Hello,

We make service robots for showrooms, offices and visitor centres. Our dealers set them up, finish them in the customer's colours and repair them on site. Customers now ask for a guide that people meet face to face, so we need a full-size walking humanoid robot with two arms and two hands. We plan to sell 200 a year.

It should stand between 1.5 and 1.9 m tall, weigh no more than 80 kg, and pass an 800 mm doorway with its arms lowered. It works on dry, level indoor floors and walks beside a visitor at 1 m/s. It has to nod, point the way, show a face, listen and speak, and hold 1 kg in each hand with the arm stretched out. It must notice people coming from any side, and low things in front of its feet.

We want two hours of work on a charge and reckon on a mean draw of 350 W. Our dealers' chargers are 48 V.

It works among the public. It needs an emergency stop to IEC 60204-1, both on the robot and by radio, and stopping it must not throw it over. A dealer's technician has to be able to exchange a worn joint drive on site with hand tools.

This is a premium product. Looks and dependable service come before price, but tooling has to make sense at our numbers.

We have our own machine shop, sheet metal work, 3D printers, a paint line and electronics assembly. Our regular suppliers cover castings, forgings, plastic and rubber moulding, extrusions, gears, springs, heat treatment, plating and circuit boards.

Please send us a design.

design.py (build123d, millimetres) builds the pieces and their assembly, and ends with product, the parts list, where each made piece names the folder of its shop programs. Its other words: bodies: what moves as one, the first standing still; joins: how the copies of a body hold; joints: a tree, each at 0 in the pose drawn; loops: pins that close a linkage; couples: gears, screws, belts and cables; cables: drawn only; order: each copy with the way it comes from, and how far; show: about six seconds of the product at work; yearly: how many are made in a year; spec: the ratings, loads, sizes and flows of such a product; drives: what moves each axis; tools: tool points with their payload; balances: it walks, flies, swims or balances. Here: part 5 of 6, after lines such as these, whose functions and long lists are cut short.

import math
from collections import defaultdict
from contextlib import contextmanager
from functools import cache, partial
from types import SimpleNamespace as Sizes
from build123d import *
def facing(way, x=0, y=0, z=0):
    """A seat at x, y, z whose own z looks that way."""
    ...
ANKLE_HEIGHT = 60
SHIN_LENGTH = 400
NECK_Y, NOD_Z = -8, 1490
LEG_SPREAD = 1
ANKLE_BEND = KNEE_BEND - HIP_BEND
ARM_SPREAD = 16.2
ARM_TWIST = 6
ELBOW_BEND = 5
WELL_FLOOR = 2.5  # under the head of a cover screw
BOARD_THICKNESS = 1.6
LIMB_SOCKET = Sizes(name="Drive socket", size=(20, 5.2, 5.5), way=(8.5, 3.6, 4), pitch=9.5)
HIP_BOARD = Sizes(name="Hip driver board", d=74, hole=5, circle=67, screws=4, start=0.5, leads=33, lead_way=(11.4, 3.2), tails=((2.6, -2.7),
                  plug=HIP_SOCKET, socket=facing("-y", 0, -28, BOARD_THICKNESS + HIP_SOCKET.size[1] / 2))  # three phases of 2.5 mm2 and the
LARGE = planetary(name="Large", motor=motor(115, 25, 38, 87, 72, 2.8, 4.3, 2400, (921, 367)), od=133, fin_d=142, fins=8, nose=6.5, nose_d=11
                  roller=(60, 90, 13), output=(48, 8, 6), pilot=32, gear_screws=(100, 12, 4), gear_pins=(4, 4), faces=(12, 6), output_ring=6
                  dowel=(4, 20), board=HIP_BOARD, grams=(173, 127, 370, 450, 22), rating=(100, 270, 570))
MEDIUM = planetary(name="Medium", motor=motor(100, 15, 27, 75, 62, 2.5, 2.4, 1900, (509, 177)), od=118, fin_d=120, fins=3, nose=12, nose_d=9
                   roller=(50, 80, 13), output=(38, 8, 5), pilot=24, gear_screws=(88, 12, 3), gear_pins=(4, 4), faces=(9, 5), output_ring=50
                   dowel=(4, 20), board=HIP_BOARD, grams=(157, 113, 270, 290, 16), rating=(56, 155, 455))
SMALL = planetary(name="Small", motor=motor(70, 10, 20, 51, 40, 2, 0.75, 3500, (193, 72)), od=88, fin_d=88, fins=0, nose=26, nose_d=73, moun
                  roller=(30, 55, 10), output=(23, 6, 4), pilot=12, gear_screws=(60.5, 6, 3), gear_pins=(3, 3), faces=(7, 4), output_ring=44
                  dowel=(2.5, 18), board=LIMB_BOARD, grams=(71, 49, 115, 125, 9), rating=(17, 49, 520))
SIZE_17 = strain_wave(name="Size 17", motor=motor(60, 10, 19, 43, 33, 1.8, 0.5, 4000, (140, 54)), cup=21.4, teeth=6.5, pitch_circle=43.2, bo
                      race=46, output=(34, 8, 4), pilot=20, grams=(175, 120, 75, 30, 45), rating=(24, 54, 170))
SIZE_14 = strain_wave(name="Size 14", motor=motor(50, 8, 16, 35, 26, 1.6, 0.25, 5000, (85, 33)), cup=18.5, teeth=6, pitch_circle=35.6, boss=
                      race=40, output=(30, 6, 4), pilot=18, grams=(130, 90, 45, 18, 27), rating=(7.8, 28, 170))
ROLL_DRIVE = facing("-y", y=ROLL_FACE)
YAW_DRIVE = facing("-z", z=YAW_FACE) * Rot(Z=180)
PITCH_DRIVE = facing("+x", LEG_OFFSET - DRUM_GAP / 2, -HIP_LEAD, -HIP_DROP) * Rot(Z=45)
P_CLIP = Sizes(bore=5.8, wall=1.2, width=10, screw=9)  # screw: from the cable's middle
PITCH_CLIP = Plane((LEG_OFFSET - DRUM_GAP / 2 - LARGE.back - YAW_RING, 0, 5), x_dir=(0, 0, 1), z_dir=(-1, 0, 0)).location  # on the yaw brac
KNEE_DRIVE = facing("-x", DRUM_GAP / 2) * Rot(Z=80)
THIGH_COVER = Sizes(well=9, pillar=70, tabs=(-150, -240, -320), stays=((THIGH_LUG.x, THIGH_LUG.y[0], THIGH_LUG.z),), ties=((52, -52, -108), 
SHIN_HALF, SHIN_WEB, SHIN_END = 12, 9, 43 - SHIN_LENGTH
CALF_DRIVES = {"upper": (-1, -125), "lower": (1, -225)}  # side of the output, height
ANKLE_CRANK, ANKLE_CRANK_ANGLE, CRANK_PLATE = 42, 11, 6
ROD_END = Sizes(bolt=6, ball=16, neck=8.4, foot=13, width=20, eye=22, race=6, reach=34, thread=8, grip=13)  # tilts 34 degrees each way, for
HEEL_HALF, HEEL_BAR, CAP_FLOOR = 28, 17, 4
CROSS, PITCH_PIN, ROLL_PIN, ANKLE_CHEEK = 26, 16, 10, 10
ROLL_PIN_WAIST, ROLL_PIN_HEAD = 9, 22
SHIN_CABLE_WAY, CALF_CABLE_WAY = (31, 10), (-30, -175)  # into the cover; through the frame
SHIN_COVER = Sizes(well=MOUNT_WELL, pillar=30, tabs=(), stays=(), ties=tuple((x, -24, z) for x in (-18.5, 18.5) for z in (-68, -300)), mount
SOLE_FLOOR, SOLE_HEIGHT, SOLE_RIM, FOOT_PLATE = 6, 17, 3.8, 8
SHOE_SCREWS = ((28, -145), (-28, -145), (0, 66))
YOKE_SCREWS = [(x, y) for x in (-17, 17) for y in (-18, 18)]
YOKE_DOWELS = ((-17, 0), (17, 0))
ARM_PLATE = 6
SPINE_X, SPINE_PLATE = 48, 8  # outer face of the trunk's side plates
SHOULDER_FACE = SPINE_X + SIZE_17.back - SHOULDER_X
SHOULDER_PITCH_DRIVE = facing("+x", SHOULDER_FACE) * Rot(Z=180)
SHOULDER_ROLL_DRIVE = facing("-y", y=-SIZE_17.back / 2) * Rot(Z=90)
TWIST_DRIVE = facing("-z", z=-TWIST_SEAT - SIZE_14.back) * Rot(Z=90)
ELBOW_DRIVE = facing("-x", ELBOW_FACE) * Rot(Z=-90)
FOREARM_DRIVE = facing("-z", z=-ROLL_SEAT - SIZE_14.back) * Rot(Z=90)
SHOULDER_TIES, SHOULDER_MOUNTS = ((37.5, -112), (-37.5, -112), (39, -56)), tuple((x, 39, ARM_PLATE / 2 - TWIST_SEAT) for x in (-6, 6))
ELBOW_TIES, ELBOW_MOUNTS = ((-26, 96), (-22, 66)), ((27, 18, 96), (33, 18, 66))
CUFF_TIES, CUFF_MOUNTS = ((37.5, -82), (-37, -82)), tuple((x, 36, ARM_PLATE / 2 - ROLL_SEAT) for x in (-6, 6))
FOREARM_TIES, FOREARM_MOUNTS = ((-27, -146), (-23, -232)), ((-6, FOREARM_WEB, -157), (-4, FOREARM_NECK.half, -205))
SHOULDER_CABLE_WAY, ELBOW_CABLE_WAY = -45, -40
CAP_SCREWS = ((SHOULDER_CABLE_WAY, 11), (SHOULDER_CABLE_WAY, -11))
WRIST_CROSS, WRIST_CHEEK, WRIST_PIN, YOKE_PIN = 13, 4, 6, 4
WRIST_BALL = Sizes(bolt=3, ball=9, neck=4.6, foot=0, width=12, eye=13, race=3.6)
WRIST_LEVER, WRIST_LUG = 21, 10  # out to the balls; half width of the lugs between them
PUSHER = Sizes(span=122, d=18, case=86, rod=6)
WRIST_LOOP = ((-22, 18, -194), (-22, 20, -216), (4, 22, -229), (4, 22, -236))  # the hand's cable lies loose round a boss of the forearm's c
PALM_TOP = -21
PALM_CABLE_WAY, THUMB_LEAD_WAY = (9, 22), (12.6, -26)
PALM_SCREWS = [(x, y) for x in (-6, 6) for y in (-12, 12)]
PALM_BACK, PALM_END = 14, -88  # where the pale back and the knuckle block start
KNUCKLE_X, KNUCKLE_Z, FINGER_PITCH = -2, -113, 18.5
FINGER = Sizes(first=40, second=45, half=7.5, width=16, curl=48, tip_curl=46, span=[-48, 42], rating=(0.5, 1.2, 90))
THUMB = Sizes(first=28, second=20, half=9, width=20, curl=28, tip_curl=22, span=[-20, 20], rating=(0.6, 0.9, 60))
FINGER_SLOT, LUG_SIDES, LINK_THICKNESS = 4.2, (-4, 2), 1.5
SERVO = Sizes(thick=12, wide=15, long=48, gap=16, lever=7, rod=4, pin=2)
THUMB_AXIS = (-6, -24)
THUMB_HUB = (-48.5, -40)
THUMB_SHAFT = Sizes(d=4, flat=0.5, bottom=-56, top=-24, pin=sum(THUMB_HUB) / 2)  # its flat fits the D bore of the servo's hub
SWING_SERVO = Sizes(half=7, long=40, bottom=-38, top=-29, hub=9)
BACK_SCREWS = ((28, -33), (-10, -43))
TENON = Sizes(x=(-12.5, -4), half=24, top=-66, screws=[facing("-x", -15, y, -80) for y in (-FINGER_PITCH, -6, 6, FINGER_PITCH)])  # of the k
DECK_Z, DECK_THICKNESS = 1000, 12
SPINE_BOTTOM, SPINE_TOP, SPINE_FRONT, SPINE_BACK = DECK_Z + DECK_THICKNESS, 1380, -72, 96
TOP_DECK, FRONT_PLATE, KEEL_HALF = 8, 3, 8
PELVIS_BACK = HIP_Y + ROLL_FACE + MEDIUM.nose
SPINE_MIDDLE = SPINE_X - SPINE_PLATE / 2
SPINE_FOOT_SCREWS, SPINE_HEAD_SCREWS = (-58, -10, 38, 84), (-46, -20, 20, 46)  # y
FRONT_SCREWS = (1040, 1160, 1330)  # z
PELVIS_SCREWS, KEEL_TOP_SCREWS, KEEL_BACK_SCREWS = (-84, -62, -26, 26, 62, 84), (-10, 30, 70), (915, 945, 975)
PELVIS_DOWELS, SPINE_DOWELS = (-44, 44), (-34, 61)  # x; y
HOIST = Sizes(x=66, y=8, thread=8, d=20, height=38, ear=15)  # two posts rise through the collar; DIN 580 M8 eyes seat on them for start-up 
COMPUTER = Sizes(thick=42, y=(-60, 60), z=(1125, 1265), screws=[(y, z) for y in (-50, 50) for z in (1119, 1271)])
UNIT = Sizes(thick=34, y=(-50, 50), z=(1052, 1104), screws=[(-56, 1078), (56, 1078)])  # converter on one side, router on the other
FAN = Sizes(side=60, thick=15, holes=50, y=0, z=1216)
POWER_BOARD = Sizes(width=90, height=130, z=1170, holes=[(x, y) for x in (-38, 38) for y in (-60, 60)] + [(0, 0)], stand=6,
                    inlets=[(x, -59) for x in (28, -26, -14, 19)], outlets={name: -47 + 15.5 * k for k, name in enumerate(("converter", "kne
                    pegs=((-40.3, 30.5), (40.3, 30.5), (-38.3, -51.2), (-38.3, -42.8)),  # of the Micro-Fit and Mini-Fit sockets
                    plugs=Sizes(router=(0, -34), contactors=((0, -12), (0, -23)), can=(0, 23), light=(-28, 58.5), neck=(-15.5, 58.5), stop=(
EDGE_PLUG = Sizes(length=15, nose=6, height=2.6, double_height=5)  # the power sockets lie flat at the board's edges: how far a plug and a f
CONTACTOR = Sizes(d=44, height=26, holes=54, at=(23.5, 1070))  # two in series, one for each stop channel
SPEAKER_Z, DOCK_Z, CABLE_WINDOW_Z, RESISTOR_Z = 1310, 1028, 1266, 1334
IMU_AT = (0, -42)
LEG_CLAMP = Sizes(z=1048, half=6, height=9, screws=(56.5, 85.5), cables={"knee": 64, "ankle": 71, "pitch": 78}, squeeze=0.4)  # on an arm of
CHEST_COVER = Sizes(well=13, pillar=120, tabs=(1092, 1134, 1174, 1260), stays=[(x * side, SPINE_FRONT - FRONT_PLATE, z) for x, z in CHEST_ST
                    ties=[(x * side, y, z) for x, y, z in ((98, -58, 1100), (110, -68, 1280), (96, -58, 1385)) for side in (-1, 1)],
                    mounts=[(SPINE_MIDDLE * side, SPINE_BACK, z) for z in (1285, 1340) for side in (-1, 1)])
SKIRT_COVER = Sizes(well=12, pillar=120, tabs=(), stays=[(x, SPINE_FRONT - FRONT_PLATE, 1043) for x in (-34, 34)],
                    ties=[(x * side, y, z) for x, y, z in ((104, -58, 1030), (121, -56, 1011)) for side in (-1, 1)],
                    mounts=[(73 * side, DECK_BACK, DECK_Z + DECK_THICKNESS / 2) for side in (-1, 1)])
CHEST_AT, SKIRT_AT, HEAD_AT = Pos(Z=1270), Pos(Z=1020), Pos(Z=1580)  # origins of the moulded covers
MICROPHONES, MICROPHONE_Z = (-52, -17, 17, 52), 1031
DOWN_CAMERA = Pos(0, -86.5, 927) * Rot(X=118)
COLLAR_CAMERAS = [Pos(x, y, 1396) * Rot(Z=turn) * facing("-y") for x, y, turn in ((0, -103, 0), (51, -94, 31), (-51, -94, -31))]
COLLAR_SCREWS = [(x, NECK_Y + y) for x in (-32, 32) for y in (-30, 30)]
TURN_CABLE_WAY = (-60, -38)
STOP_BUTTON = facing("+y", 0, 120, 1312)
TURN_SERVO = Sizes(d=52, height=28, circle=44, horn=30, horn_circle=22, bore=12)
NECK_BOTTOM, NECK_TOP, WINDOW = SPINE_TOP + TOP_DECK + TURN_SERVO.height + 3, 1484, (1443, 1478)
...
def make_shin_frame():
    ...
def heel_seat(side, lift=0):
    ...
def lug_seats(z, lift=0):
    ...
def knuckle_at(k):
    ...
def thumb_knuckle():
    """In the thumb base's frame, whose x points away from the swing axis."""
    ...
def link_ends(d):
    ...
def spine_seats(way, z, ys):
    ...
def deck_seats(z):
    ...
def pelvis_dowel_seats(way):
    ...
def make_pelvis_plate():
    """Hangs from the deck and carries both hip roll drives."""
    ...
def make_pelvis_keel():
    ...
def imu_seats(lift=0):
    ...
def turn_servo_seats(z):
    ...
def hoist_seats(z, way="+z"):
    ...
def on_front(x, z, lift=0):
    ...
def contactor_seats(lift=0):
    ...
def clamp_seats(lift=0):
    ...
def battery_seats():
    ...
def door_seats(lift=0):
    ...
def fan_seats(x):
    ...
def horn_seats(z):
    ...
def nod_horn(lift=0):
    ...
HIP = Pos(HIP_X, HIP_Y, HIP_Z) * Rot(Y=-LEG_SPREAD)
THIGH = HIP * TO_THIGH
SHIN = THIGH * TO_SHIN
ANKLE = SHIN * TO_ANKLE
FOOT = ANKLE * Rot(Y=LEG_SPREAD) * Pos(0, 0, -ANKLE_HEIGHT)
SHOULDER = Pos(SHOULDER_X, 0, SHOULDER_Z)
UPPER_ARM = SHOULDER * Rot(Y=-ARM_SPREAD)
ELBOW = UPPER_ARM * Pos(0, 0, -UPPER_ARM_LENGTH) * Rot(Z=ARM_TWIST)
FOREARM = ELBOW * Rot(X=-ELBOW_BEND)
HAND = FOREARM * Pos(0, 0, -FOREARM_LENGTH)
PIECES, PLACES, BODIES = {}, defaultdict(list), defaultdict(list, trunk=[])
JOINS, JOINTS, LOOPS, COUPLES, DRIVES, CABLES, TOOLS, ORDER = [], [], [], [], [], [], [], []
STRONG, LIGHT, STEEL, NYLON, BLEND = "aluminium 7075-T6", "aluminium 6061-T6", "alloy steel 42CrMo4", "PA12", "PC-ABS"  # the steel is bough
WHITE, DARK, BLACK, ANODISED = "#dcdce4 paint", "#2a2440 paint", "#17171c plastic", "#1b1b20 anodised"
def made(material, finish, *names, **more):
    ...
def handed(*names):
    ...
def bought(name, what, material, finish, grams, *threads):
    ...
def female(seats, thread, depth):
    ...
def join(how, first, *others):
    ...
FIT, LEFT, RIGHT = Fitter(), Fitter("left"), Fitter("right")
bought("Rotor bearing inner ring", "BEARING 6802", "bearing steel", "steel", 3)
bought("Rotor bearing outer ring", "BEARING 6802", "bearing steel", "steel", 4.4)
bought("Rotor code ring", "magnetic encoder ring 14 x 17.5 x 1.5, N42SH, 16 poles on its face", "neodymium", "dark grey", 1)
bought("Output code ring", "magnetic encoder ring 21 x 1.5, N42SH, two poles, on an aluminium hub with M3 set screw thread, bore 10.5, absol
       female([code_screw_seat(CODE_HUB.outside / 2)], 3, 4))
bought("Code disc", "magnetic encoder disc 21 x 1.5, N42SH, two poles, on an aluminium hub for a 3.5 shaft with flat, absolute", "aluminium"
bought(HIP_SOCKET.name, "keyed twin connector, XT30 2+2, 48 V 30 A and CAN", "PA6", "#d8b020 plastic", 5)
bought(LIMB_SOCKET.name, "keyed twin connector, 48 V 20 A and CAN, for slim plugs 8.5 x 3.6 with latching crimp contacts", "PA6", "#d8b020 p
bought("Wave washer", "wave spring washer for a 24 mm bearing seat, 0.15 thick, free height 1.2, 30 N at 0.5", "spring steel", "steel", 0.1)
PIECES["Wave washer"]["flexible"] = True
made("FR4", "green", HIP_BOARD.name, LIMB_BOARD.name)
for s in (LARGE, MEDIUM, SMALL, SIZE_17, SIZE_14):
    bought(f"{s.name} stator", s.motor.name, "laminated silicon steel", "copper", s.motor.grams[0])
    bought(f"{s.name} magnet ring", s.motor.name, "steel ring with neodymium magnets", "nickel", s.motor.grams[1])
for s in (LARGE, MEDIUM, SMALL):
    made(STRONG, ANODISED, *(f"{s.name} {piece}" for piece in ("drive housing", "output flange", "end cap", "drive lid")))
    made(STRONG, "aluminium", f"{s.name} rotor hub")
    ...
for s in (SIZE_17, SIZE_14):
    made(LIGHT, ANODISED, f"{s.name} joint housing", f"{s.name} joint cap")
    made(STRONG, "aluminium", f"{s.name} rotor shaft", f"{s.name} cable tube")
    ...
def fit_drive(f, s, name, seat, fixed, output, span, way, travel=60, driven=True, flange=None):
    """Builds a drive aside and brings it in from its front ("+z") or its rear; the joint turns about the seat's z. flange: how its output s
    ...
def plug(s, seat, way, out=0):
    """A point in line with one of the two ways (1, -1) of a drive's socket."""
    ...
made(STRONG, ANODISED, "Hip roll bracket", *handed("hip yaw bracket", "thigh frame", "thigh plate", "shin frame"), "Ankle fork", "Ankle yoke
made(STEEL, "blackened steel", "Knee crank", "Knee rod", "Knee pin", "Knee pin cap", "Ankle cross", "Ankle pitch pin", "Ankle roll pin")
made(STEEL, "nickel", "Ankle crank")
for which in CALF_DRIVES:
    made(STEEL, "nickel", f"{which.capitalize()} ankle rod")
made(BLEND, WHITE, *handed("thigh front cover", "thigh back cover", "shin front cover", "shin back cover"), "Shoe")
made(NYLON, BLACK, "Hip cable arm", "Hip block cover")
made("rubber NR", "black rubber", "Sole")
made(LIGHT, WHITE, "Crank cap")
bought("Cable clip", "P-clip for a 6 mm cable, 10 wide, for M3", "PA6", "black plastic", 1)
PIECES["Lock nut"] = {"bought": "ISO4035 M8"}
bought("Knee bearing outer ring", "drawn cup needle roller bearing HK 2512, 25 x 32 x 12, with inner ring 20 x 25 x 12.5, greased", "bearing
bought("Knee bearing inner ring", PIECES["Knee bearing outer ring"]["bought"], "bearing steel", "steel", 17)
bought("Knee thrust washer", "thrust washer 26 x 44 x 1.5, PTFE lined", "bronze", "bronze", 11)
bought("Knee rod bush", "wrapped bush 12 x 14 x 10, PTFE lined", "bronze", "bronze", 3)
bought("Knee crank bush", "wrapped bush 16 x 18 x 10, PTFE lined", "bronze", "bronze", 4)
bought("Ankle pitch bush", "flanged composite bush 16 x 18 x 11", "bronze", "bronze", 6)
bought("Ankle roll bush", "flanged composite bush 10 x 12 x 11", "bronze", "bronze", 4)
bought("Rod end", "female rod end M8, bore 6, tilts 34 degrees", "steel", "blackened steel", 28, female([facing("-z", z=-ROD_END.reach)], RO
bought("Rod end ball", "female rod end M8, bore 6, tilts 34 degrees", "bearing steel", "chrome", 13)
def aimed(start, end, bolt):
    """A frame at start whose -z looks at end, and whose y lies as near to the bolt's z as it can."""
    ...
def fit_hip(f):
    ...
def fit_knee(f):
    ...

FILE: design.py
def fit_ankle(f):
    fork_at, plate_top = SHIN * Pos(Z=-SHIN_LENGTH), SOLE_FLOOR + FOOT_PLATE
    with f.group("ankle fork", SHIN * facing("-z")):
        fork = f.fit("Ankle fork", "shin", fork_at)
        for way in ("+x", "-x"):
            join("press", f.fit("Ankle pitch bush", "shin", fork_at * facing(way) * Pos(Z=CROSS / 2 + 0.1), "-z", 13), fork)
        f.dowels("shin", [SHIN * Pos(Z=SHIN_END)], fork)
    f.screws("Cap", 6, 20, "shin", [SHIN * seat for seat in fork_seats(SHIN_END - 8)])
    f.fit("Ankle cross", "ankle cross", ANKLE, "-y")
    f.fit("Ankle pitch pin", "ankle cross", ANKLE * facing("+x"))
    with f.group("ankle yoke", FOOT * facing("-z")):
        yoke = f.fit("Ankle yoke", "foot", FOOT)
        for way in ("+y", "-y"):
            join("press", f.fit("Ankle roll bush", "foot", FOOT * facing(way, z=ANKLE_HEIGHT) * Pos(Z=CROSS / 2 + 0.1), "-z", 13), yoke)
    f.fit("Ankle roll pin", "ankle cross", ANKLE * facing("-y"))
    f.screws("Set", 6, 16, "ankle cross", [ANKLE * facing("+x", ROLL_PIN_WAIST / 2 + 16)])
    with f.group("foot", FOOT * facing("-z"), 100):
        plate = f.fit("Foot plate", "foot", FOOT)
        f.dowels("foot", [FOOT * Pos(x, y, plate_top) for x, y in YOKE_DOWELS], plate)
        f.fit("Shoe", "foot", FOOT, "+z", 90)
        f.screws("Tapping", 2.9, 9.5, "foot", [FOOT * facing("-z", x, y, plate_top - WELL_FLOOR) for x, y in SHOE_SCREWS])
        join("glue", f.fit("Sole", "foot", FOOT, "-z"), plate)
    f.screws("Flush", 5, 16, "foot", [FOOT * facing("-z", x, y, SOLE_FLOOR) for x, y in YOKE_SCREWS])
    f.joint("ankle pitch", "shin", "ankle cross", ANKLE * facing("-x"), [-30 - ANKLE_BEND, 52 - ANKLE_BEND])
    f.joint("ankle roll", "ankle cross", "foot", ANKLE * facing("+y"), [-28 - LEG_SPREAD, 28 - LEG_SPREAD])
    cranks = {which: SHIN * calf_drive(which) * Rot(Z=180 + side * (ANKLE_CRANK_ANGLE - ANKLE_BEND)) for which, (side, z) in CALF_DRIVES.items()}
    for (which, crank), joint, other in zip(cranks.items(), ("ankle pitch", "ankle roll"), ("ankle roll", "ankle pitch")):
        crank_body, seat = f"{which} crank", SHIN * calf_drive(which)
        motor_parts = fit_drive(f, SMALL, crank_body, seat, "shin", crank_body, None, "-z", 70, driven=False, flange=crank)
        f.screws("Cap", 4, 25, "shin", mount_seats_of(SMALL, seat * rear_at(SMALL.back)), 90)
        f.fit("Ankle crank", crank_body, crank, "+z", 20)
        f.screws("Flush", 4, 20, crank_body, output_seats(SMALL, crank, CRANK_PLATE))
        f.drive(joint, motor_parts, (34, 98, 260) if joint == "ankle pitch" else (29, 84, 260), other)  # both motors share both axes
    for which, crank in cranks.items():
        crank_body, rod_body, side = f"{which} crank", f"{which} rod", CALF_DRIVES[which][0]
        top, heel = crank * Pos(0, ANKLE_CRANK, CRANK_PLATE + ROD_END.width / 2), FOOT * heel_seat(side, ROD_END.width / 2)
        with f.group(rod_body, top, 30):
            f.fit(f"{which.capitalize()} ankle rod", rod_body, aimed(top, heel, top) * Pos(Z=-(top.position - heel.position).length / 2))
            for here, there, body in ((top, heel, crank_body), (heel, top, "foot")):
                end = aimed(here, there, here)
                f.fit("Lock nut", rod_body, end * Pos(Z=-ROD_END.reach - 4))
                f.step([f.put("Rod end", rod_body, end), f.put("Rod end ball", body, here * facing("+y"))], end)
        f.fit("Crank cap", crank_body, top * Pos(Z=ROD_END.width / 2), "+z", 20)
        f.screws("Button", 6, 30, crank_body, [top * Pos(Z=ROD_END.width / 2 + CAP_FLOOR)])
        f.screws("Button", 6, 30, "foot", [heel * Pos(Z=ROD_END.width / 2)])
        f.joint(rod_body, crank_body, rod_body, top, None, "ball")
        f.loop(rod_body, "foot", heel, type="ball")


# ======== Arms and hands
made(STRONG, ANODISED, "Shoulder bracket", "Upper arm bracket", *handed("elbow bracket", "forearm bracket"), "Forearm frame", "Hand yoke")
made(STEEL, "blackened steel", "Thumb shaft")  # from ground bar, h6
made("stainless steel 303", "stainless steel", "Wrist cross", "Wrist pin")
made("stainless steel 304", "stainless steel", "Finger coupling link", "Thumb coupling link")
made("stainless spring steel 301", "stainless steel", "Finger lever plate", "Thumb lever plate")
made(NYLON, WHITE, *handed(*(f"{cover} {half} cover" for cover in ("shoulder", "elbow", "cuff", "forearm") for half in ("front", "back")), "shoulder cap", "hand back"), "Knuckle block")
made(NYLON, BLACK, *handed("palm"), "Thumb base", *(f"{digit} {part} phalanx" for digit in ("Finger", "Thumb") for part in ("first", "tip")))
for piece, finish, grams in (("Pusher case", ANODISED, 105), ("Pusher rod", "steel", 20), ("Pusher ball", "chrome", 3)):
    bought(piece, "linear servo actuator 48 V, 200 N, stroke 45, ball screw, with driver and ball eyes", "steel", finish, grams)
bought("Finger servo", "micro linear servo actuator, brushless, 180 N, stroke 16, self-locking lead screw", "aluminium", "dark grey", 22)
bought("Finger servo rod", PIECES["Finger servo"]["bought"], "steel", "steel", 3)
bought("Thumb servo", "micro worm gear servo, 1.3 N m, hollow output with a 4 mm D bore", "aluminium", "dark grey", 20)
bought("Thumb servo hub", PIECES["Thumb servo"]["bought"], "steel", "steel", 4)
bought("Hand controller", "six-channel servo controller module 48 V, CAN with 120 ohm termination", "FR4", "green", 8)


def fit_arm(f):
    def drive_screws(s, body, seat):
        f.screws("Cap", 3, 25, body, mount_seats_of(s, seat * rear_at(s.back + ARM_PLATE)))

    roll, twist, elbow, forearm = SHOULDER * SHOULDER_ROLL_DRIVE, UPPER_ARM * TWIST_DRIVE, ELBOW * ELBOW_DRIVE, FOREARM * FOREARM_DRIVE
    twist_flange, forearm_flange = twist * Rot(Z=-60 - ARM_TWIST), forearm * Rot(Z=-90)
    f.fit("Shoulder bracket", "shoulder", SHOULDER, "+x", swap=Rot(Y=180))
    f.screws("Flush", 4, 12, "shoulder", output_seats(SIZE_17, SHOULDER * SHOULDER_PITCH_DRIVE, ARM_PLATE))
    fit_drive(f, SIZE_17, "shoulder roll", roll, "shoulder", "upper arm", [-30 - ARM_SPREAD, 95 - ARM_SPREAD], "+z", 100, flange=UPPER_ARM * SHOULDER_ROLL_DRIVE)
    drive_screws(SIZE_17, "shoulder", roll)
    with f.group("upper arm", roll):
        f.fit("Upper arm bracket", "upper arm", UPPER_ARM)
        fit_drive(f, SIZE_14, "arm yaw", twist, "upper arm", "elbow", [ARM_TWIST - 170, ARM_TWIST + 170], "+z", flange=twist_flange)
        drive_screws(SIZE_14, "upper arm", twist)
    f.screws("Flush", 4, 12, "upper arm", output_seats(SIZE_17, UPPER_ARM * SHOULDER_ROLL_DRIVE, ARM_PLATE))
    f.fit("elbow bracket", "elbow", ELBOW, "-z")
    f.screws("Cap", 4, 12, "elbow", output_seats(SIZE_14, twist_flange, ARM_PLATE))
    fit_drive(f, SIZE_14, "elbow", elbow, "elbow", "cuff", [-ELBOW_BEND, 118 - ELBOW_BEND], "+z", 10, flange=FOREARM * ELBOW_DRIVE)
    drive_screws(SIZE_14, "elbow", elbow)
    with f.group("cuff", elbow, 10):
        f.fit("forearm bracket", "cuff", FOREARM)
        fit_drive(f, SIZE_14, "forearm roll", forearm, "cuff", "forearm", [-170, 170], "+z", flange=forearm_flange)
        drive_screws(SIZE_14, "cuff", forearm)
    f.screws("Flush", 4, 12, "cuff", output_seats(SIZE_14, FOREARM * ELBOW_DRIVE, ARM_PLATE))
    f.fit("Forearm frame", "forearm", FOREARM, "-z", swap=Rot(Z=180))
    seats = output_seats(SIZE_14, forearm_flange, ARM_PLATE)
    for three in (seats[:3], seats[3:]):  # before and behind the frame's spine
        f.screws("Cap", 4, 12, "forearm", three)


def fit_servo(name, body, knuckle):
    servo = FIT.put("Finger servo", body, knuckle), FIT.put("Finger servo rod", f"{name} rod", knuckle)
    FIT.step(servo, knuckle, 90)
    FIT.joint(f"{name} servo", body, f"{name} rod", knuckle * facing("-z", SERVO.lever, 0, SERVO.gap), [-8, 8], "slide")
    return servo


def fit_digit(d, name, body, holder, knuckle, servo):
    kind = "Finger" if d is FINGER else "Thumb"
    first = knuckle * Rot(Y=d.curl)
    middle = first * Pos(Z=-d.first)
    anchor, eye = (knuckle * end * facing("+y") for end in link_ends(d))
    with FIT.group(name, knuckle * facing("-x"), 16):
        phalanx = FIT.fit(f"{kind} first phalanx", name, first)
        for y in (-FINGER_SLOT, FINGER_SLOT + LINK_THICKNESS):
            join("glue", FIT.fit(f"{kind} lever plate", name, first * facing("-y", y=y), first), phalanx)
        with FIT.group(f"{name} tip", first * Rot(Y=-12) * facing("-z")):
            tip = FIT.fit(f"{kind} tip phalanx", f"{name} tip", middle * Rot(Y=d.tip_curl))
            FIT.pin(2, 8, f"{name} tip", eye * Pos(Z=LUG_SIDES[0]), tip, by="glue")
            FIT.fit(f"{kind} coupling link", f"{name} link", Plane(anchor.position, eye.position - anchor.position, Plane(anchor).z_dir).location * Pos(Z=LUG_SIDES[1] + 0.3))
        FIT.pin(3, d.width, name, middle * facing("+y", y=-d.width / 2), phalanx, by="glue")
    FIT.pin(3, d.width, name, knuckle * facing("+y", y=-d.width / 2), phalanx, by="glue", travel=90)
    FIT.pin(2, 8, body, anchor * Pos(Z=LUG_SIDES[0]), holder, by="glue", travel=90)
    FIT.joint(name, body, name, knuckle * facing("+y"), d.span)
    FIT.joint(f"{name} tip", name, f"{name} tip", middle * facing("+y"))
    FIT.joint(f"{name} link", body, f"{name} link", anchor)
    FIT.loop(f"{name} link", f"{name} tip", eye)
    FIT.loop(name, f"{name} rod", knuckle * facing("+y", SERVO.lever), type="slot", along=FIT.way(knuckle * facing("+x")))
    FIT.drive(name, servo, d.rating)


def fit_hand(f):
    """Fingers, thumb and knuckle block serve both hands, so they are turned round for the right one, not mirrored."""
    hand, turn = f.name("hand"), Rot(Z=180 * (f is RIGHT))
    at, swing = f.place(HAND) * turn, HAND * Pos(*THUMB_AXIS)
    fingers = [f.name(finger) for finger in ("index finger", "middle finger", "ring finger", "little finger")][:: -1 if f is RIGHT else 1]
    f.joint("wrist pitch", "forearm", "wrist cross", HAND * facing("+y"), [-45, 45])
    f.joint("wrist yaw", "wrist cross", "hand", HAND * facing("+x"), [-30, 30])
    f.joint("thumb swing", "hand", "thumb base", swing * Pos(Z=THUMB_HUB[1]), [0, 90])
    cross = f.fit("Wrist cross", "wrist cross", HAND, "-z")
    f.fit("Wrist pin", "wrist cross", HAND * facing("-y"))
    with f.group("hand", HAND * facing("-z")):
        palm = f.fit("palm", "hand", HAND)
        with f.group("fingers", HAND * facing("-z"), 45):
            block = FIT.fit("Knuckle block", hand, at)
            for k, finger in enumerate(fingers):
                fit_digit(FINGER, finger, hand, block, at * knuckle_at(k), fit_servo(finger, hand, at * knuckle_at(k)))
        f.screws("Tapping", 2.9, 13, "hand", [HAND * seat for seat in TENON.screws], 90)
        swing_servo = f.put("Thumb servo", "hand", swing), f.put("Thumb servo hub", "thumb base", swing * Pos(Z=SWING_SERVO.bottom))
        f.step(swing_servo, HAND * facing("+x"))
        with f.group("thumb base", HAND * facing("-x")):
            base_at = f.place(swing) * turn * Rot(Z=180)
            base = FIT.fit("Thumb base", f.name("thumb base"), base_at)
            knuckle = base_at * thumb_knuckle()
            servo = fit_servo(f.name("thumb"), f.name("thumb base"), knuckle)
            FIT.pin(3, 20, f.name("thumb base"), knuckle * facing("+y", SERVO.lever, -10, SERVO.gap + SERVO.long + 1.5), base, by="glue")
            fit_digit(THUMB, f.name("thumb"), f.name("thumb base"), base, knuckle, servo)
        f.fit("Thumb shaft", "thumb base", swing, "+z", 45)
        f.pin(2, 12, "thumb base", swing * facing("-y", 0, 6, THUMB_SHAFT.pin), base, by="glue")
        with f.group("hand back", HAND * facing("+x")):
            back = f.fit("hand back", "hand", HAND)
            join("glue", f.fit("Hand controller", "hand", HAND, "-x", swap=Rot(Z=180)), back)
        f.screws("Tapping", 2.2, 9.5, "hand", [HAND * facing("+x", PALM_BACK + WELL_FLOOR, y, z) for y, z in BACK_SCREWS])
        f.fit("Hand yoke", "hand", HAND, swap=Rot(Z=180))
        f.screws("Tapping", 2.9, 9.5, "hand", [HAND * Pos(x, y, PALM_TOP + 3) for x, y in PALM_SCREWS])
    f.pin(YOKE_PIN, 22, "wrist cross", HAND * facing("-x", 11.5), cross)
    f.drive("thumb swing", swing_servo, (0.8, 1.3, 90))
    TOOLS.append({"on": palm, "at": f.point(HAND * Pos(-30, 0, -100)), "payload_kg": 1})
    tops, bottoms = (lug_seats(z, WRIST_BALL.width / 2) for z in (PUSHER.span, 0))
    for which, top, bottom, joint, other in zip(("front", "rear"), tops, bottoms, ("wrist pitch", "wrist yaw"), ("wrist yaw", "wrist pitch")):
        top, bottom, case, rod = HAND * top, HAND * bottom, f"{which} pusher", f"{which} pusher rod"
        pusher = f.put("Pusher case", case, aimed(top, bottom, top)), f.put("Pusher rod", rod, aimed(bottom, top, bottom))
        f.step([*pusher, f.put("Pusher ball", "forearm", top * facing("+y")), f.put("Pusher ball", "hand", bottom * facing("+y"))], top)
        for body, seat in (("forearm", top), ("hand", bottom)):
            f.screws("Cap", 3, 18, body, [seat * Pos(Z=WRIST_BALL.width / 2)])
        f.joint(case, "forearm", case, top, None, "ball")
        f.joint(rod, case, rod, aimed(top, bottom, top) * Pos(Z=-PUSHER.case), [-22, 22], "slide")
        f.loop(rod, "hand", bottom, type="ball")
        f.drive(joint, pusher, (4, 8, 115) if joint == "wrist pitch" else (3.2, 6.4, 115), other)  # both pushers share both axes


def fit_arm_covers(f):
    f.covers("forearm", "forearm", FOREARM, tie_seats(FOREARM_TIES), FOREARM_MOUNTS, 2.2)
    f.covers("elbow", "elbow", ELBOW, tie_seats(ELBOW_TIES), ELBOW_MOUNTS, 2.2)
    f.covers("cuff", "cuff", FOREARM, tie_seats(CUFF_TIES), CUFF_MOUNTS, 2.2)
    f.covers("shoulder", "upper arm", UPPER_ARM, tie_seats(SHOULDER_TIES), SHOULDER_MOUNTS, 2.2)
    f.fit("shoulder cap", "shoulder", SHOULDER, "+y")
    f.screws("Cap", 3, 8, "shoulder", [SHOULDER * facing("+y", x, SIZE_17.back / 2 + ARM_PLATE + WELL_FLOOR, z) for x, z in CAP_SCREWS])


# ======== Trunk and head
made(STRONG, ANODISED, "Pelvis plate", "Pelvis keel", "Pelvis deck")
made(LIGHT, ANODISED, "Spine plate", "Top deck", "Neck frame", "Lidar bridge", "Nod crank")
made(STEEL, "blackened steel", "Hoist post")
made("acetal (POM)", BLACK, "Nod link")
made("aluminium 5052-H32", "aluminium", "Front plate", *handed("head yoke"), "Display carrier")
made(BLEND, WHITE, "Chest cover", "Back cover", *handed("head shell"))
made(NYLON, WHITE, "Battery door")
made(BLEND, DARK, "Front skirt", "Back skirt")
made(NYLON, DARK, "Collar")
made(NYLON, BLACK, "Visor stay", "Leg cable clamp")
made(NYLON, "#bdf3ee plastic", "Light strip")
made("PC", "#0c0c18 plastic", "Visor")
made("FR4", "green", "Power board")
bought("Battery", "lithium-ion battery pack 48 V 20 Ah 936 Wh, with power switch, charging inlet, protection, thermistor and 80 A fuse", "ABS", "dark grey plastic", 5000, female(door_seats(), 3, 7))
bought("Battery dock", "blind-mate battery connector 48 V 80 A", "PA6", "black plastic", 30, female([Pos(x, 0, 0) for x in (-30, 30)], 3, 7))
bought("Perception computer", "embedded computer, 275 TOPS, 24 V 60 W", "aluminium", "dark grey", 1100, female(fan_seats(COMPUTER.thick), 4, 7))
bought("Motion computer", "embedded computer, 16 cores, six CAN ports, digital inputs, 24 V 45 W", "aluminium", "dark grey", 1000, female(fan_seats(COMPUTER.thick), 4, 7))
bought("Converter", "DC converter 48 V to 24 V, 400 W", "aluminium", "aluminium", 380)
bought("Router", "5G and WLAN router with network switch and radio stop receiver with two break contacts, 24 V 8 W", "aluminium", "dark grey", 260)
bought("Fan", "fan 60 x 60 x 15, 24 V 2 W", "PBT", "black plastic", 40)
bought("Loudspeaker", "active loudspeaker 50 mm, 4 ohm 5 W, with USB codec and boosted class D amplifier, USB 5 V", "ABS", "black plastic", 60)
bought("Contactor", "DC contactor 100 A, coil 48 V, with mirror contact", "PA6", "black plastic", 190)
bought("Braking resistor", "braking resistor 2.2 ohm in an aluminium case, 1200 J a pulse, with a thermal switch that opens at 120 C", "aluminium", "aluminium", 60)
bought("Inertial unit", "inertial measurement unit, six axes, 5 V", "aluminium", "#b03020 paint", 25)
bought("Stop button", "emergency stop switch 16 mm, two break contacts", "PA6", "#c0281e plastic", 22, [{"male": True, "d": 16, "pitch": 1, "from": [0, 0, 0], "to": [0, 0, -12]}])
bought("Stop button nut", "panel nut M16 x 1", "PA6", "black plastic", 2, [{"male": False, "d": 16, "pitch": 1, "from": [0, 0, 0], "to": [0, 0, 4]}])
bought("Depth camera", "stereo depth camera 88 x 18 x 18, USB 5 V", "aluminium", "black plastic", 55)
bought("Collar camera", "fisheye camera module 15 mm, USB 5 V", "aluminium", "black plastic", 8)
bought("Microphone array", "four-microphone array module, USB 5 V", "FR4", "aluminium", 9)
bought("LED strip", "LED strip 24 V 3 W", "FR4", "white plastic", 4)
bought("Display", "display panel 4 inch, 5 V 2 W, with driver and USB hub", "glass", "black plastic", 55)
bought("Board spacer", "spacer sleeve 3.2 x 6 x 6", "PA6", "white plastic", 0.2)
bought("Lidar", "360 degree lidar 65 x 65 x 60, 24 V 6.5 W", "aluminium", "#20242c paint", 265, female([Pos(x, y, NECK_TOP + LIDAR.body) for x, y in LIDAR.screws], 3, 6))
bought("Turn servo", "hollow geared servo 24 V, 4 N m", "aluminium", ANODISED, 150)
bought("Turn servo horn", PIECES["Turn servo"]["bought"], "steel", "steel", 30, female(horn_seats(NECK_BOTTOM), 3, 7))
bought("Nod servo", "geared smart servo 24 V, 4 N m", "aluminium", ANODISED, 76)
bought("Nod servo horn", PIECES["Nod servo"]["bought"], "aluminium", "aluminium", 6, female(bolt_circle(Pos(), 14, 4, 0.5), 2.5, 6))
NECK = Pos(0, NECK_Y, 0)

def fit_cage():
    f = FIT
    f.dowels("trunk", spine_seats("+z", SPINE_BOTTOM, SPINE_DOWELS), f.fit("Pelvis deck", "trunk", Pos()))
    f.fit("Inertial unit", "trunk", facing("-z", *IMU_AT, DECK_Z))
    f.screws("Cap", 3, 8, "trunk", imu_seats(3))
    for side, computer, unit in ((LEFT, "Perception computer", "Router"), (RIGHT, "Motion computer", "Converter")):
        with side.group("spine plate", Pos()):
            side.fit("Spine plate", "trunk", Pos(SPINE_MIDDLE, 0, 0))
            fit_drive(side, SIZE_17, "shoulder pitch", seat := SHOULDER * SHOULDER_PITCH_DRIVE, "trunk", "shoulder", [-170, 170], "+z")
            side.screws("Cap", 3, 25, "trunk", mount_seats_of(SIZE_17, seat * rear_at(SIZE_17.back + SPINE_PLATE)))
            for piece, sizes in ((computer, COMPUTER), (unit, UNIT)):
                side.fit(piece, "trunk", Pos(SPINE_X, 0, 0), "+x", swap=Rot(Z=180))
                side.screws("Cap", 4, 10, "trunk", [facing("+x", SPINE_X + 3, y, z) for y, z in sizes.screws])
            side.fit("Fan", "trunk", facing("+x", SPINE_X + COMPUTER.thick, FAN.y, FAN.z))
            side.screws("Cap", 4, 20, "trunk", fan_seats(SPINE_X + COMPUTER.thick + FAN.thick))
    f.screws("Cap", 5, 25, "trunk", spine_seats("-z", DECK_Z, SPINE_FOOT_SCREWS))


def fit_trunk():
    f, top = FIT, SPINE_TOP + TOP_DECK
    with f.group("cage", Pos()):
        fit_cage()
    f.screws("Flush", 5, 25, "trunk", deck_seats(SPINE_BOTTOM))
    with f.group("top deck", Pos()):
        f.fit("Top deck", "trunk", Pos())
        f.step([f.put("Hoist post", "trunk", seat) for seat in hoist_seats(top)], Pos())
        f.screws("Flush", HOIST.thread, 20, "trunk", hoist_seats(SPINE_TOP, "-z"))
    f.screws("Flush", 4, 16, "trunk", spine_seats("+z", top, SPINE_HEAD_SCREWS))
    with f.group("front plate", facing("-y")):
        f.fit("Front plate", "trunk", Pos())
        f.fit("Battery dock", "trunk", on_front(0, DOCK_Z, -FRONT_PLATE), "-z")
        f.screws("Cap", 3, 8, "trunk", [on_front(x, DOCK_Z) for x in (-30, 30)])
        f.fit("Braking resistor", "trunk", facing("+y", 0, SPINE_FRONT, RESISTOR_Z))
        f.screws("Cap", 3, 6, "trunk", [facing("+y", x, SPINE_FRONT + 3, RESISTOR_Z) for x in (-30, 30)])
    f.screws("Cap", 4, 10, "trunk", [on_front(side * SPINE_MIDDLE, z) for side in (-1, 1) for z in FRONT_SCREWS])
    posts = [on_front(x, POWER_BOARD.z + z) for x, z in POWER_BOARD.holes]
    f.step([f.put("Board spacer", "trunk", post) for post in posts], posts[0])
    f.fit("Power board", "trunk", on_front(0, POWER_BOARD.z, POWER_BOARD.stand))
    f.screws("Cap", 3, 12, "trunk", [post * Pos(Z=POWER_BOARD.stand + BOARD_THICKNESS) for post in posts])
    f.fit("Loudspeaker", "trunk", on_front(0, SPEAKER_Z))
    f.screws("Cap", 3, 8, "trunk", [on_front(x, SPEAKER_Z, 3) for x in (-30, 30)])
    for side in (LEFT, RIGHT):
        side.fit("Contactor", "trunk", on_front(*CONTACTOR.at) * Rot(Z=90))
        side.fit("Leg cable clamp", "trunk", on_front(LEG_CLAMP.cables["ankle"], LEG_CLAMP.z))
    f.screws("Cap", 3, 8, "trunk", contactor_seats(3))
    f.screws("Cap", 3, 12, "trunk", clamp_seats(LEG_CLAMP.height))


def fit_head():
    f, top, outward = FIT, SPINE_TOP + TOP_DECK, facing("+x")
    turn = f.put("Turn servo", "trunk", NECK), f.put("Turn servo horn", "neck", NECK)
    f.step(turn, Pos())
    f.screws("Cap", 3, 30, "trunk", turn_servo_seats(top + TURN_SERVO.height - 4))
    with f.group("collar", Pos()):
        collar = f.fit("Collar", "trunk", Pos())
        for seat in COLLAR_CAMERAS:
            join("glue", f.fit("Collar camera", "trunk", seat), collar)
    f.screws("Cap", 3, 8, "trunk", [Pos(x, y, top + WELL_FLOOR) for x, y in COLLAR_SCREWS])
    f.fit("Neck frame", "neck", NECK)
    f.screws("Cap", 3, 12, "neck", [NECK * seat for seat in horn_seats(NECK_BOTTOM + 6)])
    with f.group("lidar", Pos()):
        bridge = f.fit("Lidar bridge", "neck", NECK)
        f.fit("Lidar", "neck", NECK, "-z")
        f.screws("Flush", 3, 10, "neck", [NECK * Pos(x, y, BRIDGE.top) for x, y in LIDAR.screws])
    f.screws("Cap", 3, 50, "neck", [NECK * Pos(x, y, BRIDGE.top) for x, y in BRIDGE.screws])
    nod = f.put("Nod servo", "neck", NECK), f.put("Nod servo horn", "nod crank", NECK * nod_horn())
    f.step(nod, Pos())
    f.screws("Cap", 2.5, 30, "neck", [NECK * Pos(x, y, BRIDGE.top + NOD_SERVO.height - 3.5) for x, y in NOD_SERVO.screws])
    crank = f.fit("Nod crank", "nod crank", NECK * nod_horn())
    f.screws("Cap", 2.5, 8, "nod crank", bolt_circle(NECK * nod_horn(3), 14, 4, 0.5))
    f.pin(NOD_PIN, 8, "nod crank", crank_pin := NECK * nod_horn() * Pos(0, -NOD_CRANK), crank)
    f.fit("Nod link", "nod link", crank_pin * Pos(Z=3.6) * Rot(Z=NOD_CRANK_ANGLE))
    with f.group("head frame", Pos(), 120):
        carrier = f.fit("Display carrier", "head", NECK)
        yoke = f.fit("Left head yoke", "head", NECK, "-z")
        f.fit("Right head yoke", "head", NECK, "-z")
        f.screws("Cap", 3, 6, "head", [NECK * Pos(x, y, HEAD_YOKE.top + CARRIER.thickness) for x, y in CARRIER_SCREWS])
    for way in ("+x", "-x"):
        f.pin(5, 12, "neck", NECK * facing(way, z=NOD_Z) * Pos(Z=HEAD_YOKE.outside - 12), bridge)
    f.pin(NOD_PIN, 10, "head", yoke_pin := NECK * facing("+x", HEAD_YOKE.outside - 10, *NOD_EYE), yoke)
    join("glue", f.fit("Display", "head", NECK * facing("-y", 0, CARRIER.front, 1586)), carrier)
    join("glue", f.fit("Depth camera", "head", NECK * facing("-y", 0, CARRIER.front - 18, 1625)), carrier)
    for side in (LEFT, RIGHT):
        f.fit(f"{side.side.capitalize()} head shell", "head", HEAD_AT, side.place(outward), 90)
        f.screws("Cap", 3, 8, "head", [side.place(NECK * Pos(x, y, HEAD_YOKE.top + 3)) for x, y in HEAD_SCREWS])
    with f.group("visor", Rot(X=50), 120):
        join("glue", f.fit("Visor stay", "head", Pos()), f.fit("Visor", "head", VISOR_AT))
    f.screws("Tapping", 2.9, 9.5, "head", [NECK * facing("-z", x, y, HEAD_YOKE.top) for x, y in STAY_SCREWS], 110)
    f.joint("neck yaw", "trunk", "neck", NECK * Pos(Z=NECK_BOTTOM), [-45, 45])
    f.joint("neck pitch", "neck", "head", NECK * facing("+x", z=NOD_Z), [-23, 23])
    f.joint("nod crank", "neck", "nod crank", NECK * nod_horn())
    f.joint("nod link", "nod crank", "nod link", crank_pin)
    f.loop("nod link", "head", yoke_pin)
    f.drive("neck yaw", turn, (1.5, 4, 115))
    f.drive("neck pitch", nod, (1.5, 4, 115))


def fit_trunk_covers():
    f = FIT
    f.fit("Back skirt", "trunk", SKIRT_AT, "+y", 200)
    f.screws("Cap", 3, 8, "trunk", mount_seats(SKIRT_COVER.mounts, WELL_FLOOR))
    with f.group("front skirt", facing("-y"), 200):
        skirt = f.fit("Front skirt", "trunk", SKIRT_AT)
        join("glue", f.fit("Depth camera", "trunk", DOWN_CAMERA, "-z", 110), skirt)
        join("glue", f.fit("Microphone array", "trunk", facing("+y", 0, -104, MICROPHONE_Z), "+z", 140), skirt)
        f.pillars("trunk", Pos(), SKIRT_COVER)
    f.screws("Cap", 3, 8, "trunk", pillar_seats(SKIRT_COVER, WELL_FLOOR))
    f.screws("Tapping", 2.9, 9.5, "trunk", mount_seats(SKIRT_COVER.stays, FRONT_PLATE))
    with f.group("chest cover", facing("-y"), 200):
        chest = f.fit("Chest cover", "trunk", CHEST_AT)
        join("glue", light := f.fit("Light strip", "trunk", Pos(), "-y"), chest)
        join("glue", f.fit("LED strip", "trunk", facing("+y", 0, -110, 1301), "+z", 140), light)
        f.pillars("trunk", Pos(), CHEST_COVER)
    f.screws("Tapping", 2.9, 13, "trunk", mount_seats(CHEST_COVER.stays, FRONT_PLATE))
    with f.group("back cover", facing("+y"), 200):
        f.fit("Back cover", "trunk", CHEST_AT)
        f.fit("Stop button", "trunk", STOP_BUTTON)
        f.fit("Stop button nut", "trunk", STOP_BUTTON * Pos(Z=-7), "-z", 140)
    f.screws("Cap", 3, 8, "trunk", mount_seats(CHEST_COVER.mounts, WELL_FLOOR))
    f.screws("Cap", 3, 8, "trunk", pillar_seats(CHEST_COVER, WELL_FLOOR))
    f.fit("Battery", "trunk", Pos(), "+y", 240)
    f.screws("Cap", 4, 10, "trunk", battery_seats())
    f.fit("Battery door", "trunk", Pos(), "+y")
    f.screws("Cap", 3, 8, "trunk", door_seats(WELL_FLOOR))


# ======== Order of assembly
FIT.dowels("trunk", pelvis_dowel_seats("+z"), FIT.fit("Pelvis plate", "trunk", Pos()))
FIT.fit("Pelvis keel", "trunk", Pos(), "-y")
FIT.screws("Cap", 6, 20, "trunk", [facing("+y", 0, PELVIS_BACK, z) for z in KEEL_BACK_SCREWS])
for fitter in (LEFT, RIGHT):
    fit_hip(fitter)
    fit_knee(fitter)
    fit_ankle(fitter)
fit_trunk()
fit_head()
for fitter in (LEFT, RIGHT):
    fit_arm(fitter)
    fit_hand(fitter)
    fit_arm_covers(fitter)
    fitter.leg_covers("shin", SHIN, SHIN_COVER)
    fitter.leg_covers("thigh", THIGH, THIGH_COVER)
    fitter.screws("Tapping", 2.9, 13, "thigh", [THIGH * thigh_lug_seat()])
fit_trunk_covers()


# ======== Harness
BOARD_FACE = SPINE_FRONT - FRONT_PLATE - POWER_BOARD.stand - BOARD_THICKNESS


def outlet(name, out, side=1, height=EDGE_PLUG.height, nose=EDGE_PLUG.nose):
    """From a socket at the power board's side edge straight through its plug, and out to the first corner."""
    return [(side * (POWER_BOARD.width / 2 + u), BOARD_FACE - height, POWER_BOARD.z + POWER_BOARD.outlets[name]) for u in (nose, EDGE_PLUG.length, EDGE_PLUG.length + out)]


def on_board(plug_at, out, u=0):
    return plug_at[0] + u, BOARD_FACE - out, POWER_BOARD.z + plug_at[1]


def hip_loop(name, out, beside):
    """A leg cable's run on the trunk: from its plug through the clamp, and on into the service loop, where nothing holds it."""
    x, y = LEG_CLAMP.cables[name], SPINE_FRONT - FRONT_PLATE - (LEG_CABLES[name] - LEG_CLAMP.squeeze) / 2
    clamped = [(x, y, LEG_CLAMP.z + w) for w in (16, -LEG_CLAMP.half, -26)]
    return "trunk", Pos(), *outlet(name, out), beside, *clamped, *HIP_LOOPS[name]


def wire_leg(f):
    roll, yaw, pitch = (partial(plug, s, seat) for s, seat in ((MEDIUM, HIP * ROLL_DRIVE), (MEDIUM, YAW_DRIVE), (LARGE, PITCH_DRIVE)))
    knee, upper, lower = (partial(plug, s, seat) for s, seat in ((LARGE, KNEE_DRIVE), (SMALL, calf_drive("upper")), (SMALL, calf_drive("lower"))))
    clip = [(PITCH_CLIP * Pos(P_CLIP.screw, along, P_CLIP.bore / 2 + P_CLIP.wall)).position for along in (-P_CLIP.width / 2, P_CLIP.width / 2, 28)]

    def arm_way(y):
        return "thigh", THIGH, (-92.8, y, 14), (-92, y, -42), (-86, y, -70), (-74, y, -87), (-54, y, -97), (-39, y, -114)

    f.cable(HIP_CABLE, ("trunk", Pos(), *outlet("hip", 24), (96, -62, 1160), (95, -30, 1120), (86, -10, 1098), (91, 40, 1054), (89, 100, 1028), (98, 122, 1016), (100, 120, 947), roll(1, 31), roll(1)))
    # The yaw drive's lead bows through the pelvis plate's slot and slides along it: 185 from plug to plug, of which the roll takes 165
    f.cable(HIP_CABLE, ("trunk", Pos(), roll(-1), roll(-1, 31), (66, 160, 947)), ("hip", HIP, yaw(1, 24) - (18, 0, 1), yaw(1, 17), yaw(1)))
    f.cable(HIP_CABLE, hip_loop("pitch", 29, (91, -78, 1100)), ("hip drum", HIP, *clip, (-60, 28, -32), pitch(1, 4), pitch(1)))
    f.cable(HIP_CABLE, hip_loop("knee", 20, (80, -86, 1100)), (*arm_way(3.5), (-39, 3.5, -158), (-32, 57, -136), (40, 52, -128), (68, 22, -116), knee(1, 40), knee(1)))
    # The ankle's cable passes the knee beside the outer cheek, out of the fold, with 60 of slack in the thigh cover; the straightened knee takes 10
    f.cable(ANKLE_CABLE, hip_loop("ankle", 25, (86, -84, 1100)),
            (*arm_way(-3.5), (-35, -3.5, -182), (-34, 54, -188), (28, 52, -190), (33, -42, -246), (35, -38, -290), (34, -18, -292)),
            ("shin", SHIN, (*SHIN_CABLE_WAY, -44), (*SHIN_CABLE_WAY, -72), upper(-1, 13.5) + (0, 8, 22), upper(-1, 13.5), upper(-1)))
    f.cable(ANKLE_CABLE, ("shin", SHIN, upper(1), upper(1, 14.5), (41, *CALF_CABLE_WAY), (-41, *CALF_CABLE_WAY), lower(1, 14.5), lower(1)))


def wire_arm(f):
    def drive(s, seat):
        """The way into a drive's socket, and on from the socket through the cable tube."""
        bend = 9.6
        mouth = s.board_seat + BOARD_THICKNESS + LIMB_SOCKET.size[2]
        tube = [(seat * Pos(Z=-depth)).position for depth in (mouth + bend, s.board_seat)]
        return lambda way: (plug(s, seat, way, bend), plug(s, seat, way)), lambda way: (plug(s, seat, way), plug(s, seat, way, bend), *tube)

    beside = SHOULDER_FACE + ARM_PLATE + 1.9
    (to_pitch, from_pitch), (to_roll, from_roll) = drive(SIZE_17, SHOULDER * SHOULDER_PITCH_DRIVE), drive(SIZE_17, SHOULDER_ROLL_DRIVE)
    (to_twist, from_twist), (to_elbow, from_elbow), (to_forearm, from_forearm) = (drive(SIZE_14, seat) for seat in (TWIST_DRIVE, ELBOW_DRIVE, FOREARM_DRIVE))
    f.cable(ARM_CABLE, ("trunk", Pos(), *outlet("arm", 11), (71, -86, 1246), (22, -88, CABLE_WINDOW_Z), (22, -30, CABLE_WINDOW_Z), *to_pitch(-1)))
    f.cable(ARM_CABLE, ("trunk", Pos(), *from_pitch(1)), ("shoulder", SHOULDER, (SHOULDER_FACE - 12, -2, 0), (SHOULDER_FACE - 1, -2, 0), (beside, 7, 0), (beside, 27, 0), (SHOULDER_CABLE_WAY + 2, 53, 0), *to_roll(1)))
    f.cable(ARM_CABLE, ("shoulder", SHOULDER, *from_roll(-1)), ("upper arm", UPPER_ARM, (0, -38, 0), (0, -53, 0), (-26, -50, -34), *to_twist(1)))
    f.cable(ARM_CABLE, ("upper arm", UPPER_ARM, *from_twist(-1)), ("elbow", ELBOW, (0, 0, 110), (0, 0, 84), (18, 24, 50), (47, 21, 39), *to_elbow(-1)))
    f.cable(ARM_CABLE, ("elbow", ELBOW, *from_elbow(1)), ("cuff", FOREARM, (-36, 0, 0), (-49, 0, 0), (-47, 0, ELBOW_CABLE_WAY - 3), *to_forearm(-1)))
    pusher_x, pusher_y = WRIST_LEVER - PUSHER.d / 2, WRIST_LUG + WRIST_BALL.width / 2
    f.cable(ARM_CABLE, ("cuff", FOREARM, *from_forearm(1)), ("forearm", FOREARM, (0, 0, -127), (0, 0, -144), (-6, -pusher_y, -152), (-6, -pusher_y, -172), (pusher_x, -pusher_y, -172)))
    f.cable(ARM_CABLE, ("forearm", FOREARM, (pusher_x, -pusher_y, -182), (-23, -pusher_y, -182), (-23, pusher_y, -182), (pusher_x, pusher_y, -182)))
    f.cable(ARM_CABLE, ("forearm", FOREARM, (pusher_x, pusher_y, WRIST_LOOP[0][2]), *WRIST_LOOP),
            ("hand", HAND, (*PALM_CABLE_WAY, PALM_TOP), (*PALM_CABLE_WAY, -39), (THUMB_LEAD_WAY[0], PALM_CABLE_WAY[1], -46), *to_controller(PALM_CABLE_WAY[1])))


def to_controller(y):
    return (THUMB_LEAD_WAY[0], y, -56), (PALM_BACK + 0.5, max(y, -21), -58.5)


def wire_hand(f):
    for y in (knuckle_at(k).position.Y for k in range(4)):
        f.cable(SIGNAL_CABLE, ("hand", HAND, (KNUCKLE_X + SERVO.lever + SERVO.thick / 2, 0.8 * y, -66), (PALM_BACK + 0.5, 0.8 * y, -66)))
    f.cable(SIGNAL_CABLE, ("hand", HAND, (THUMB_AXIS[0] + SWING_SERVO.half, 3.5, -33), (THUMB_LEAD_WAY[0], 3.5, -33), *to_controller(3.5)))
    f.cable(SIGNAL_CABLE, ("thumb base", HAND * Pos(*THUMB_AXIS) * Rot(Z=180) * thumb_knuckle(), *((SERVO.lever + 3.8, 0, SERVO.gap + SERVO.long + out) for out in (0, 6))),
            ("hand", HAND, (3, THUMB_LEAD_WAY[1] - 3, -14), (*THUMB_LEAD_WAY, -14), *to_controller(THUMB_LEAD_WAY[1])))


def wire_trunk():
    plugs = POWER_BOARD.plugs

    def lead(d, *corners):
        FIT.cable(d, ("trunk", Pos(), *corners))

    def on_contactor(x, y, way=1):
        """A terminal on the top (1) or underside (-1) of the contactor at x."""
        return x, y, CONTACTOR.at[1] + way * math.sqrt((CONTACTOR.d / 2) ** 2 - (abs(x) - CONTACTOR.at[0]) ** 2)

    front, top, side, flat = COMPUTER.y[0], COMPUTER.z[1], SPINE_X + 14, BOARD_FACE - EDGE_PLUG.height
    plus, minus, *switched = (on_board(inlet, 3.4) for inlet in POWER_BOARD.inlets)
    for way, inlet in ((1, plus), (-1, minus)):
        lead(MAIN_CABLE, (way * 14, SPINE_FRONT, DOCK_Z), (way * 14, -92, DOCK_Z), (way * 50, -92, DOCK_Z), (way * 50, -90, 1086), inlet)
    for x, y, z in switched:
        lead(MAIN_CABLE, (x, y, z), on_contactor(x, y))
    lead(MAIN_CABLE, on_contactor(18, -94, -1), (18, -94, DOCK_Z + 2), (-18, -94, DOCK_Z + 2), on_contactor(-18, -94, -1))  # from the first contactor to the second
    for at, x in zip(plugs.contactors, (8, -8)):  # coils and mirror contacts
        lead(SIGNAL_CABLE, on_board(at, 3), on_board(at, 14), on_board((x, at[1] - 12), 14), on_contactor(x, BOARD_FACE - 14))
    lead(HIP_CABLE, *((0, flat, POWER_BOARD.z + POWER_BOARD.height / 2 + u) for u in (0, EDGE_PLUG.length)), (0, flat, CABLE_WINDOW_Z + 3), (0, -45, CABLE_WINDOW_Z + 3), (0, -53, RESISTOR_Z - 10))
    lead(SIGNAL_CABLE, on_board(plugs.thermal, 3), on_board(plugs.thermal, 14), (11, -96, CABLE_WINDOW_Z), (11, -56, CABLE_WINDOW_Z), (11, -56, RESISTOR_Z - 10))
    lead(HIP_CABLE, *outlet("converter", 19, -1, EDGE_PLUG.double_height, nose=0), (-78, -59, 1092), (-78, UNIT.y[0], 1092))
    lead(ARM_CABLE, on_board(plugs.router, 3), on_board(plugs.router, 22), (side - 4, -102, 1088), (side - 4, UNIT.y[0], 1088))  # supply, and the radio stop's contacts
    lead(SIGNAL_CABLE, on_board(plugs.can, 3), on_board(plugs.can, 14), on_board(plugs.can, 14, -side), on_board(plugs.can, BOARD_FACE - front, -side))  # CAN and the stop lines
    for way in (1, -1):  # computers
        *plugged, (x, y, z) = outlet("computer", 12, way, nose=0)
        lead(ARM_CABLE, *plugged, (x, y, z), (x, front, z))
        lead(SIGNAL_CABLE, (way * 98, -FAN.side / 2, 1240), (way * 98, -72, 1240), (way * side, -72, 1240), (way * side, front, 1240))  # fan
    lead(ARM_CABLE, (side, -20, UNIT.z[1]), (side, -20, COMPUTER.z[0]))  # network
    lead(ARM_CABLE, (side, 40, top), (side, 40, 1300), (side, 104, 1275), (-side, 104, 1275), (-side, 40, 1300), (-side, 40, top))
    lead(SIGNAL_CABLE, (STOP_BUTTON * Pos(Z=-24)).position, (0, 60, 1312), (7, -20, CABLE_WINDOW_Z), (7, -96, CABLE_WINDOW_Z), on_board(plugs.stop, 14), on_board(plugs.stop, 3))
    lead(SIGNAL_CABLE, (25, -88, SPEAKER_Z), (side, -88, SPEAKER_Z), (side, -80, 1256), (side, front, 1256))  # loudspeaker
    lead(SIGNAL_CABLE, (-40, -108, 1301), (-40, -97, 1301), on_board(plugs.light, 14), on_board(plugs.light, 3))  # LED strip
    lead(SIGNAL_CABLE, (55, -101, MICROPHONE_Z), (55, -66, MICROPHONE_Z), (side + 2, -66, 1080), (side + 2, -70, 1134), (side + 2, front, 1134))
    for way, start in ((1, [(DOWN_CAMERA * Pos(4, 0, -depth)).position for depth in (18, 30)]), (-1, [(-4, IMU_AT[1] - 10, 993)])):  # waist camera, inertial unit
        lead(SIGNAL_CABLE, *start, (way * 4, -62, 993), (way * 68, -57, 993), (way * 68, -62, 1030), (way * 68, -70, 1146), (way * 68, front, 1146))
    for k, seat in enumerate(COLLAR_CAMERAS):
        back, bend = ((seat * Pos(Z=-depth)).position for depth in (16, 25))
        lead(SIGNAL_CABLE, back, bend, bend - (0, 0, 22), (bend.X, -84 - 4 * k, 1356), (72 + 4 * k, -80 - 5 * k, 1340), (72 + 4 * k, -40, 1300), (72 + 4 * k, -40, top))
    lead(SIGNAL_CABLE, on_board(plugs.neck, 3, -2), on_board(plugs.neck, 14, -2), (-side, -84, 1285), (-side, -52, 1320), (*TURN_CABLE_WAY, 1372), (*TURN_CABLE_WAY, 1402),
         (-48, NECK_Y, 1402), (-TURN_SERVO.d / 2, NECK_Y, 1402))
    supplies = [(on_board(at, 3, u), on_board(at, 14, u), (x, -96, CABLE_WINDOW_Z), (x, -20, CABLE_WINDOW_Z)) for at, u, x in ((plugs.lidar, 0, 15), (plugs.neck, 2, -13))]
    data = [((side + 3 * k, 20, top), (side + 3 * k, 20, 1288 + 3 * k), (6 * k - 3, 20, 1288 + 3 * k)) for k in range(2)]
    ends = (((7, 48, 1500), (7, LIDAR.side / 2, 1500)), ((11, 46, 1545), (11, NOD_SERVO.y[1], 1545)), ((-15, 46, 1510),), ((15, 48, 1505), (15, LIDAR.side / 2, 1505)))
    for k, (start, end) in enumerate(zip(supplies + data, ends)):  # the lidar's supply, nod servo, head, the lidar's data
        (u, v), x = polar(2.6, 90 * k - 45), end[0][0]
        FIT.cable(SIGNAL_CABLE, ("trunk", Pos(), *start, (u, NECK_Y + v, 1350), (u, NECK_Y + v, SPINE_TOP)),
                  ("neck", NECK, (u, v, NECK_BOTTOM), (u, v, 1438), (x, 22, 1450), (x, 47, 1452), *end),
                  *([("head", NECK, (-20, 34, 1592), (-32, -40, 1596), (-32, CARRIER.front, 1596))] if k == 2 else []))
    FIT.cable(SIGNAL_CABLE, ("head", NECK, *((32, CARRIER.front + out, z) for out, z in ((0, 1596), (16, 1596), (16, 1625), (0, 1625)))))  # from the display's hub to the camera


wire_trunk()
for fitter in (LEFT, RIGHT):
    wire_leg(fitter)
    wire_arm(fitter)
    wire_hand(fitter)


def copies(name, piece):
    return [place * piece for place in PLACES[name]]


if __name__ == "__main__":
    assembly = Compound(children=[
        *copies("Pelvis plate", make_pelvis_plate()),  # Pelvis plate
        *copies("Pelvis keel", make_pelvis_keel()),  # Pelvis keel
        *copies("Medium drive housing", make_drive_housing(MEDIUM)),  # Medium drive housing
        *copies("Medium output flange", make_output_flange(MEDIUM)),  # Medium output flange
        *copies("Medium rotor hub", make_rotor_hub(MEDIUM)),  # Medium rotor hub
        *copies("Medium end cap", make_end_cap(MEDIUM)),  # Medium end cap
        *copies("Hip driver board", make_driver_board(HIP_BOARD)),  # Hip driver board
        *copies("Medium drive lid", make_drive_lid(MEDIUM)),  # Medium drive lid
        *copies("Hip roll bracket", make_hip_roll_bracket()),  # Hip roll bracket
        *copies("Left hip yaw bracket", make_hip_yaw_bracket()),  # Left hip yaw bracket
        *copies("Large drive housing", make_drive_housing(LARGE)),  # Large drive housing
        *copies("Large output flange", make_output_flange(LARGE)),  # Large output flange
        *copies("Large rotor hub", make_rotor_hub(LARGE)),  # Large rotor hub
        *copies("Large end cap", make_end_cap(LARGE)),  # Large end cap
        *copies("Large drive lid", make_drive_lid(LARGE)),  # Large drive lid
        *copies("Left thigh frame", make_thigh_frame()),  # Left thigh frame
        *copies("Hip cable arm", make_hip_cable_arm()),  # Hip cable arm
        *copies("Left shin frame", make_shin_frame()),  # Left shin frame
        *copies("Knee rod", make_knee_rod()),  # Knee rod
        *copies("Left thigh plate", make_thigh_plate()),  # Left thigh plate
        *copies("Knee pin", make_knee_pin()),  # Knee pin
        *copies("Knee pin cap", make_knee_pin_cap()),  # Knee pin cap
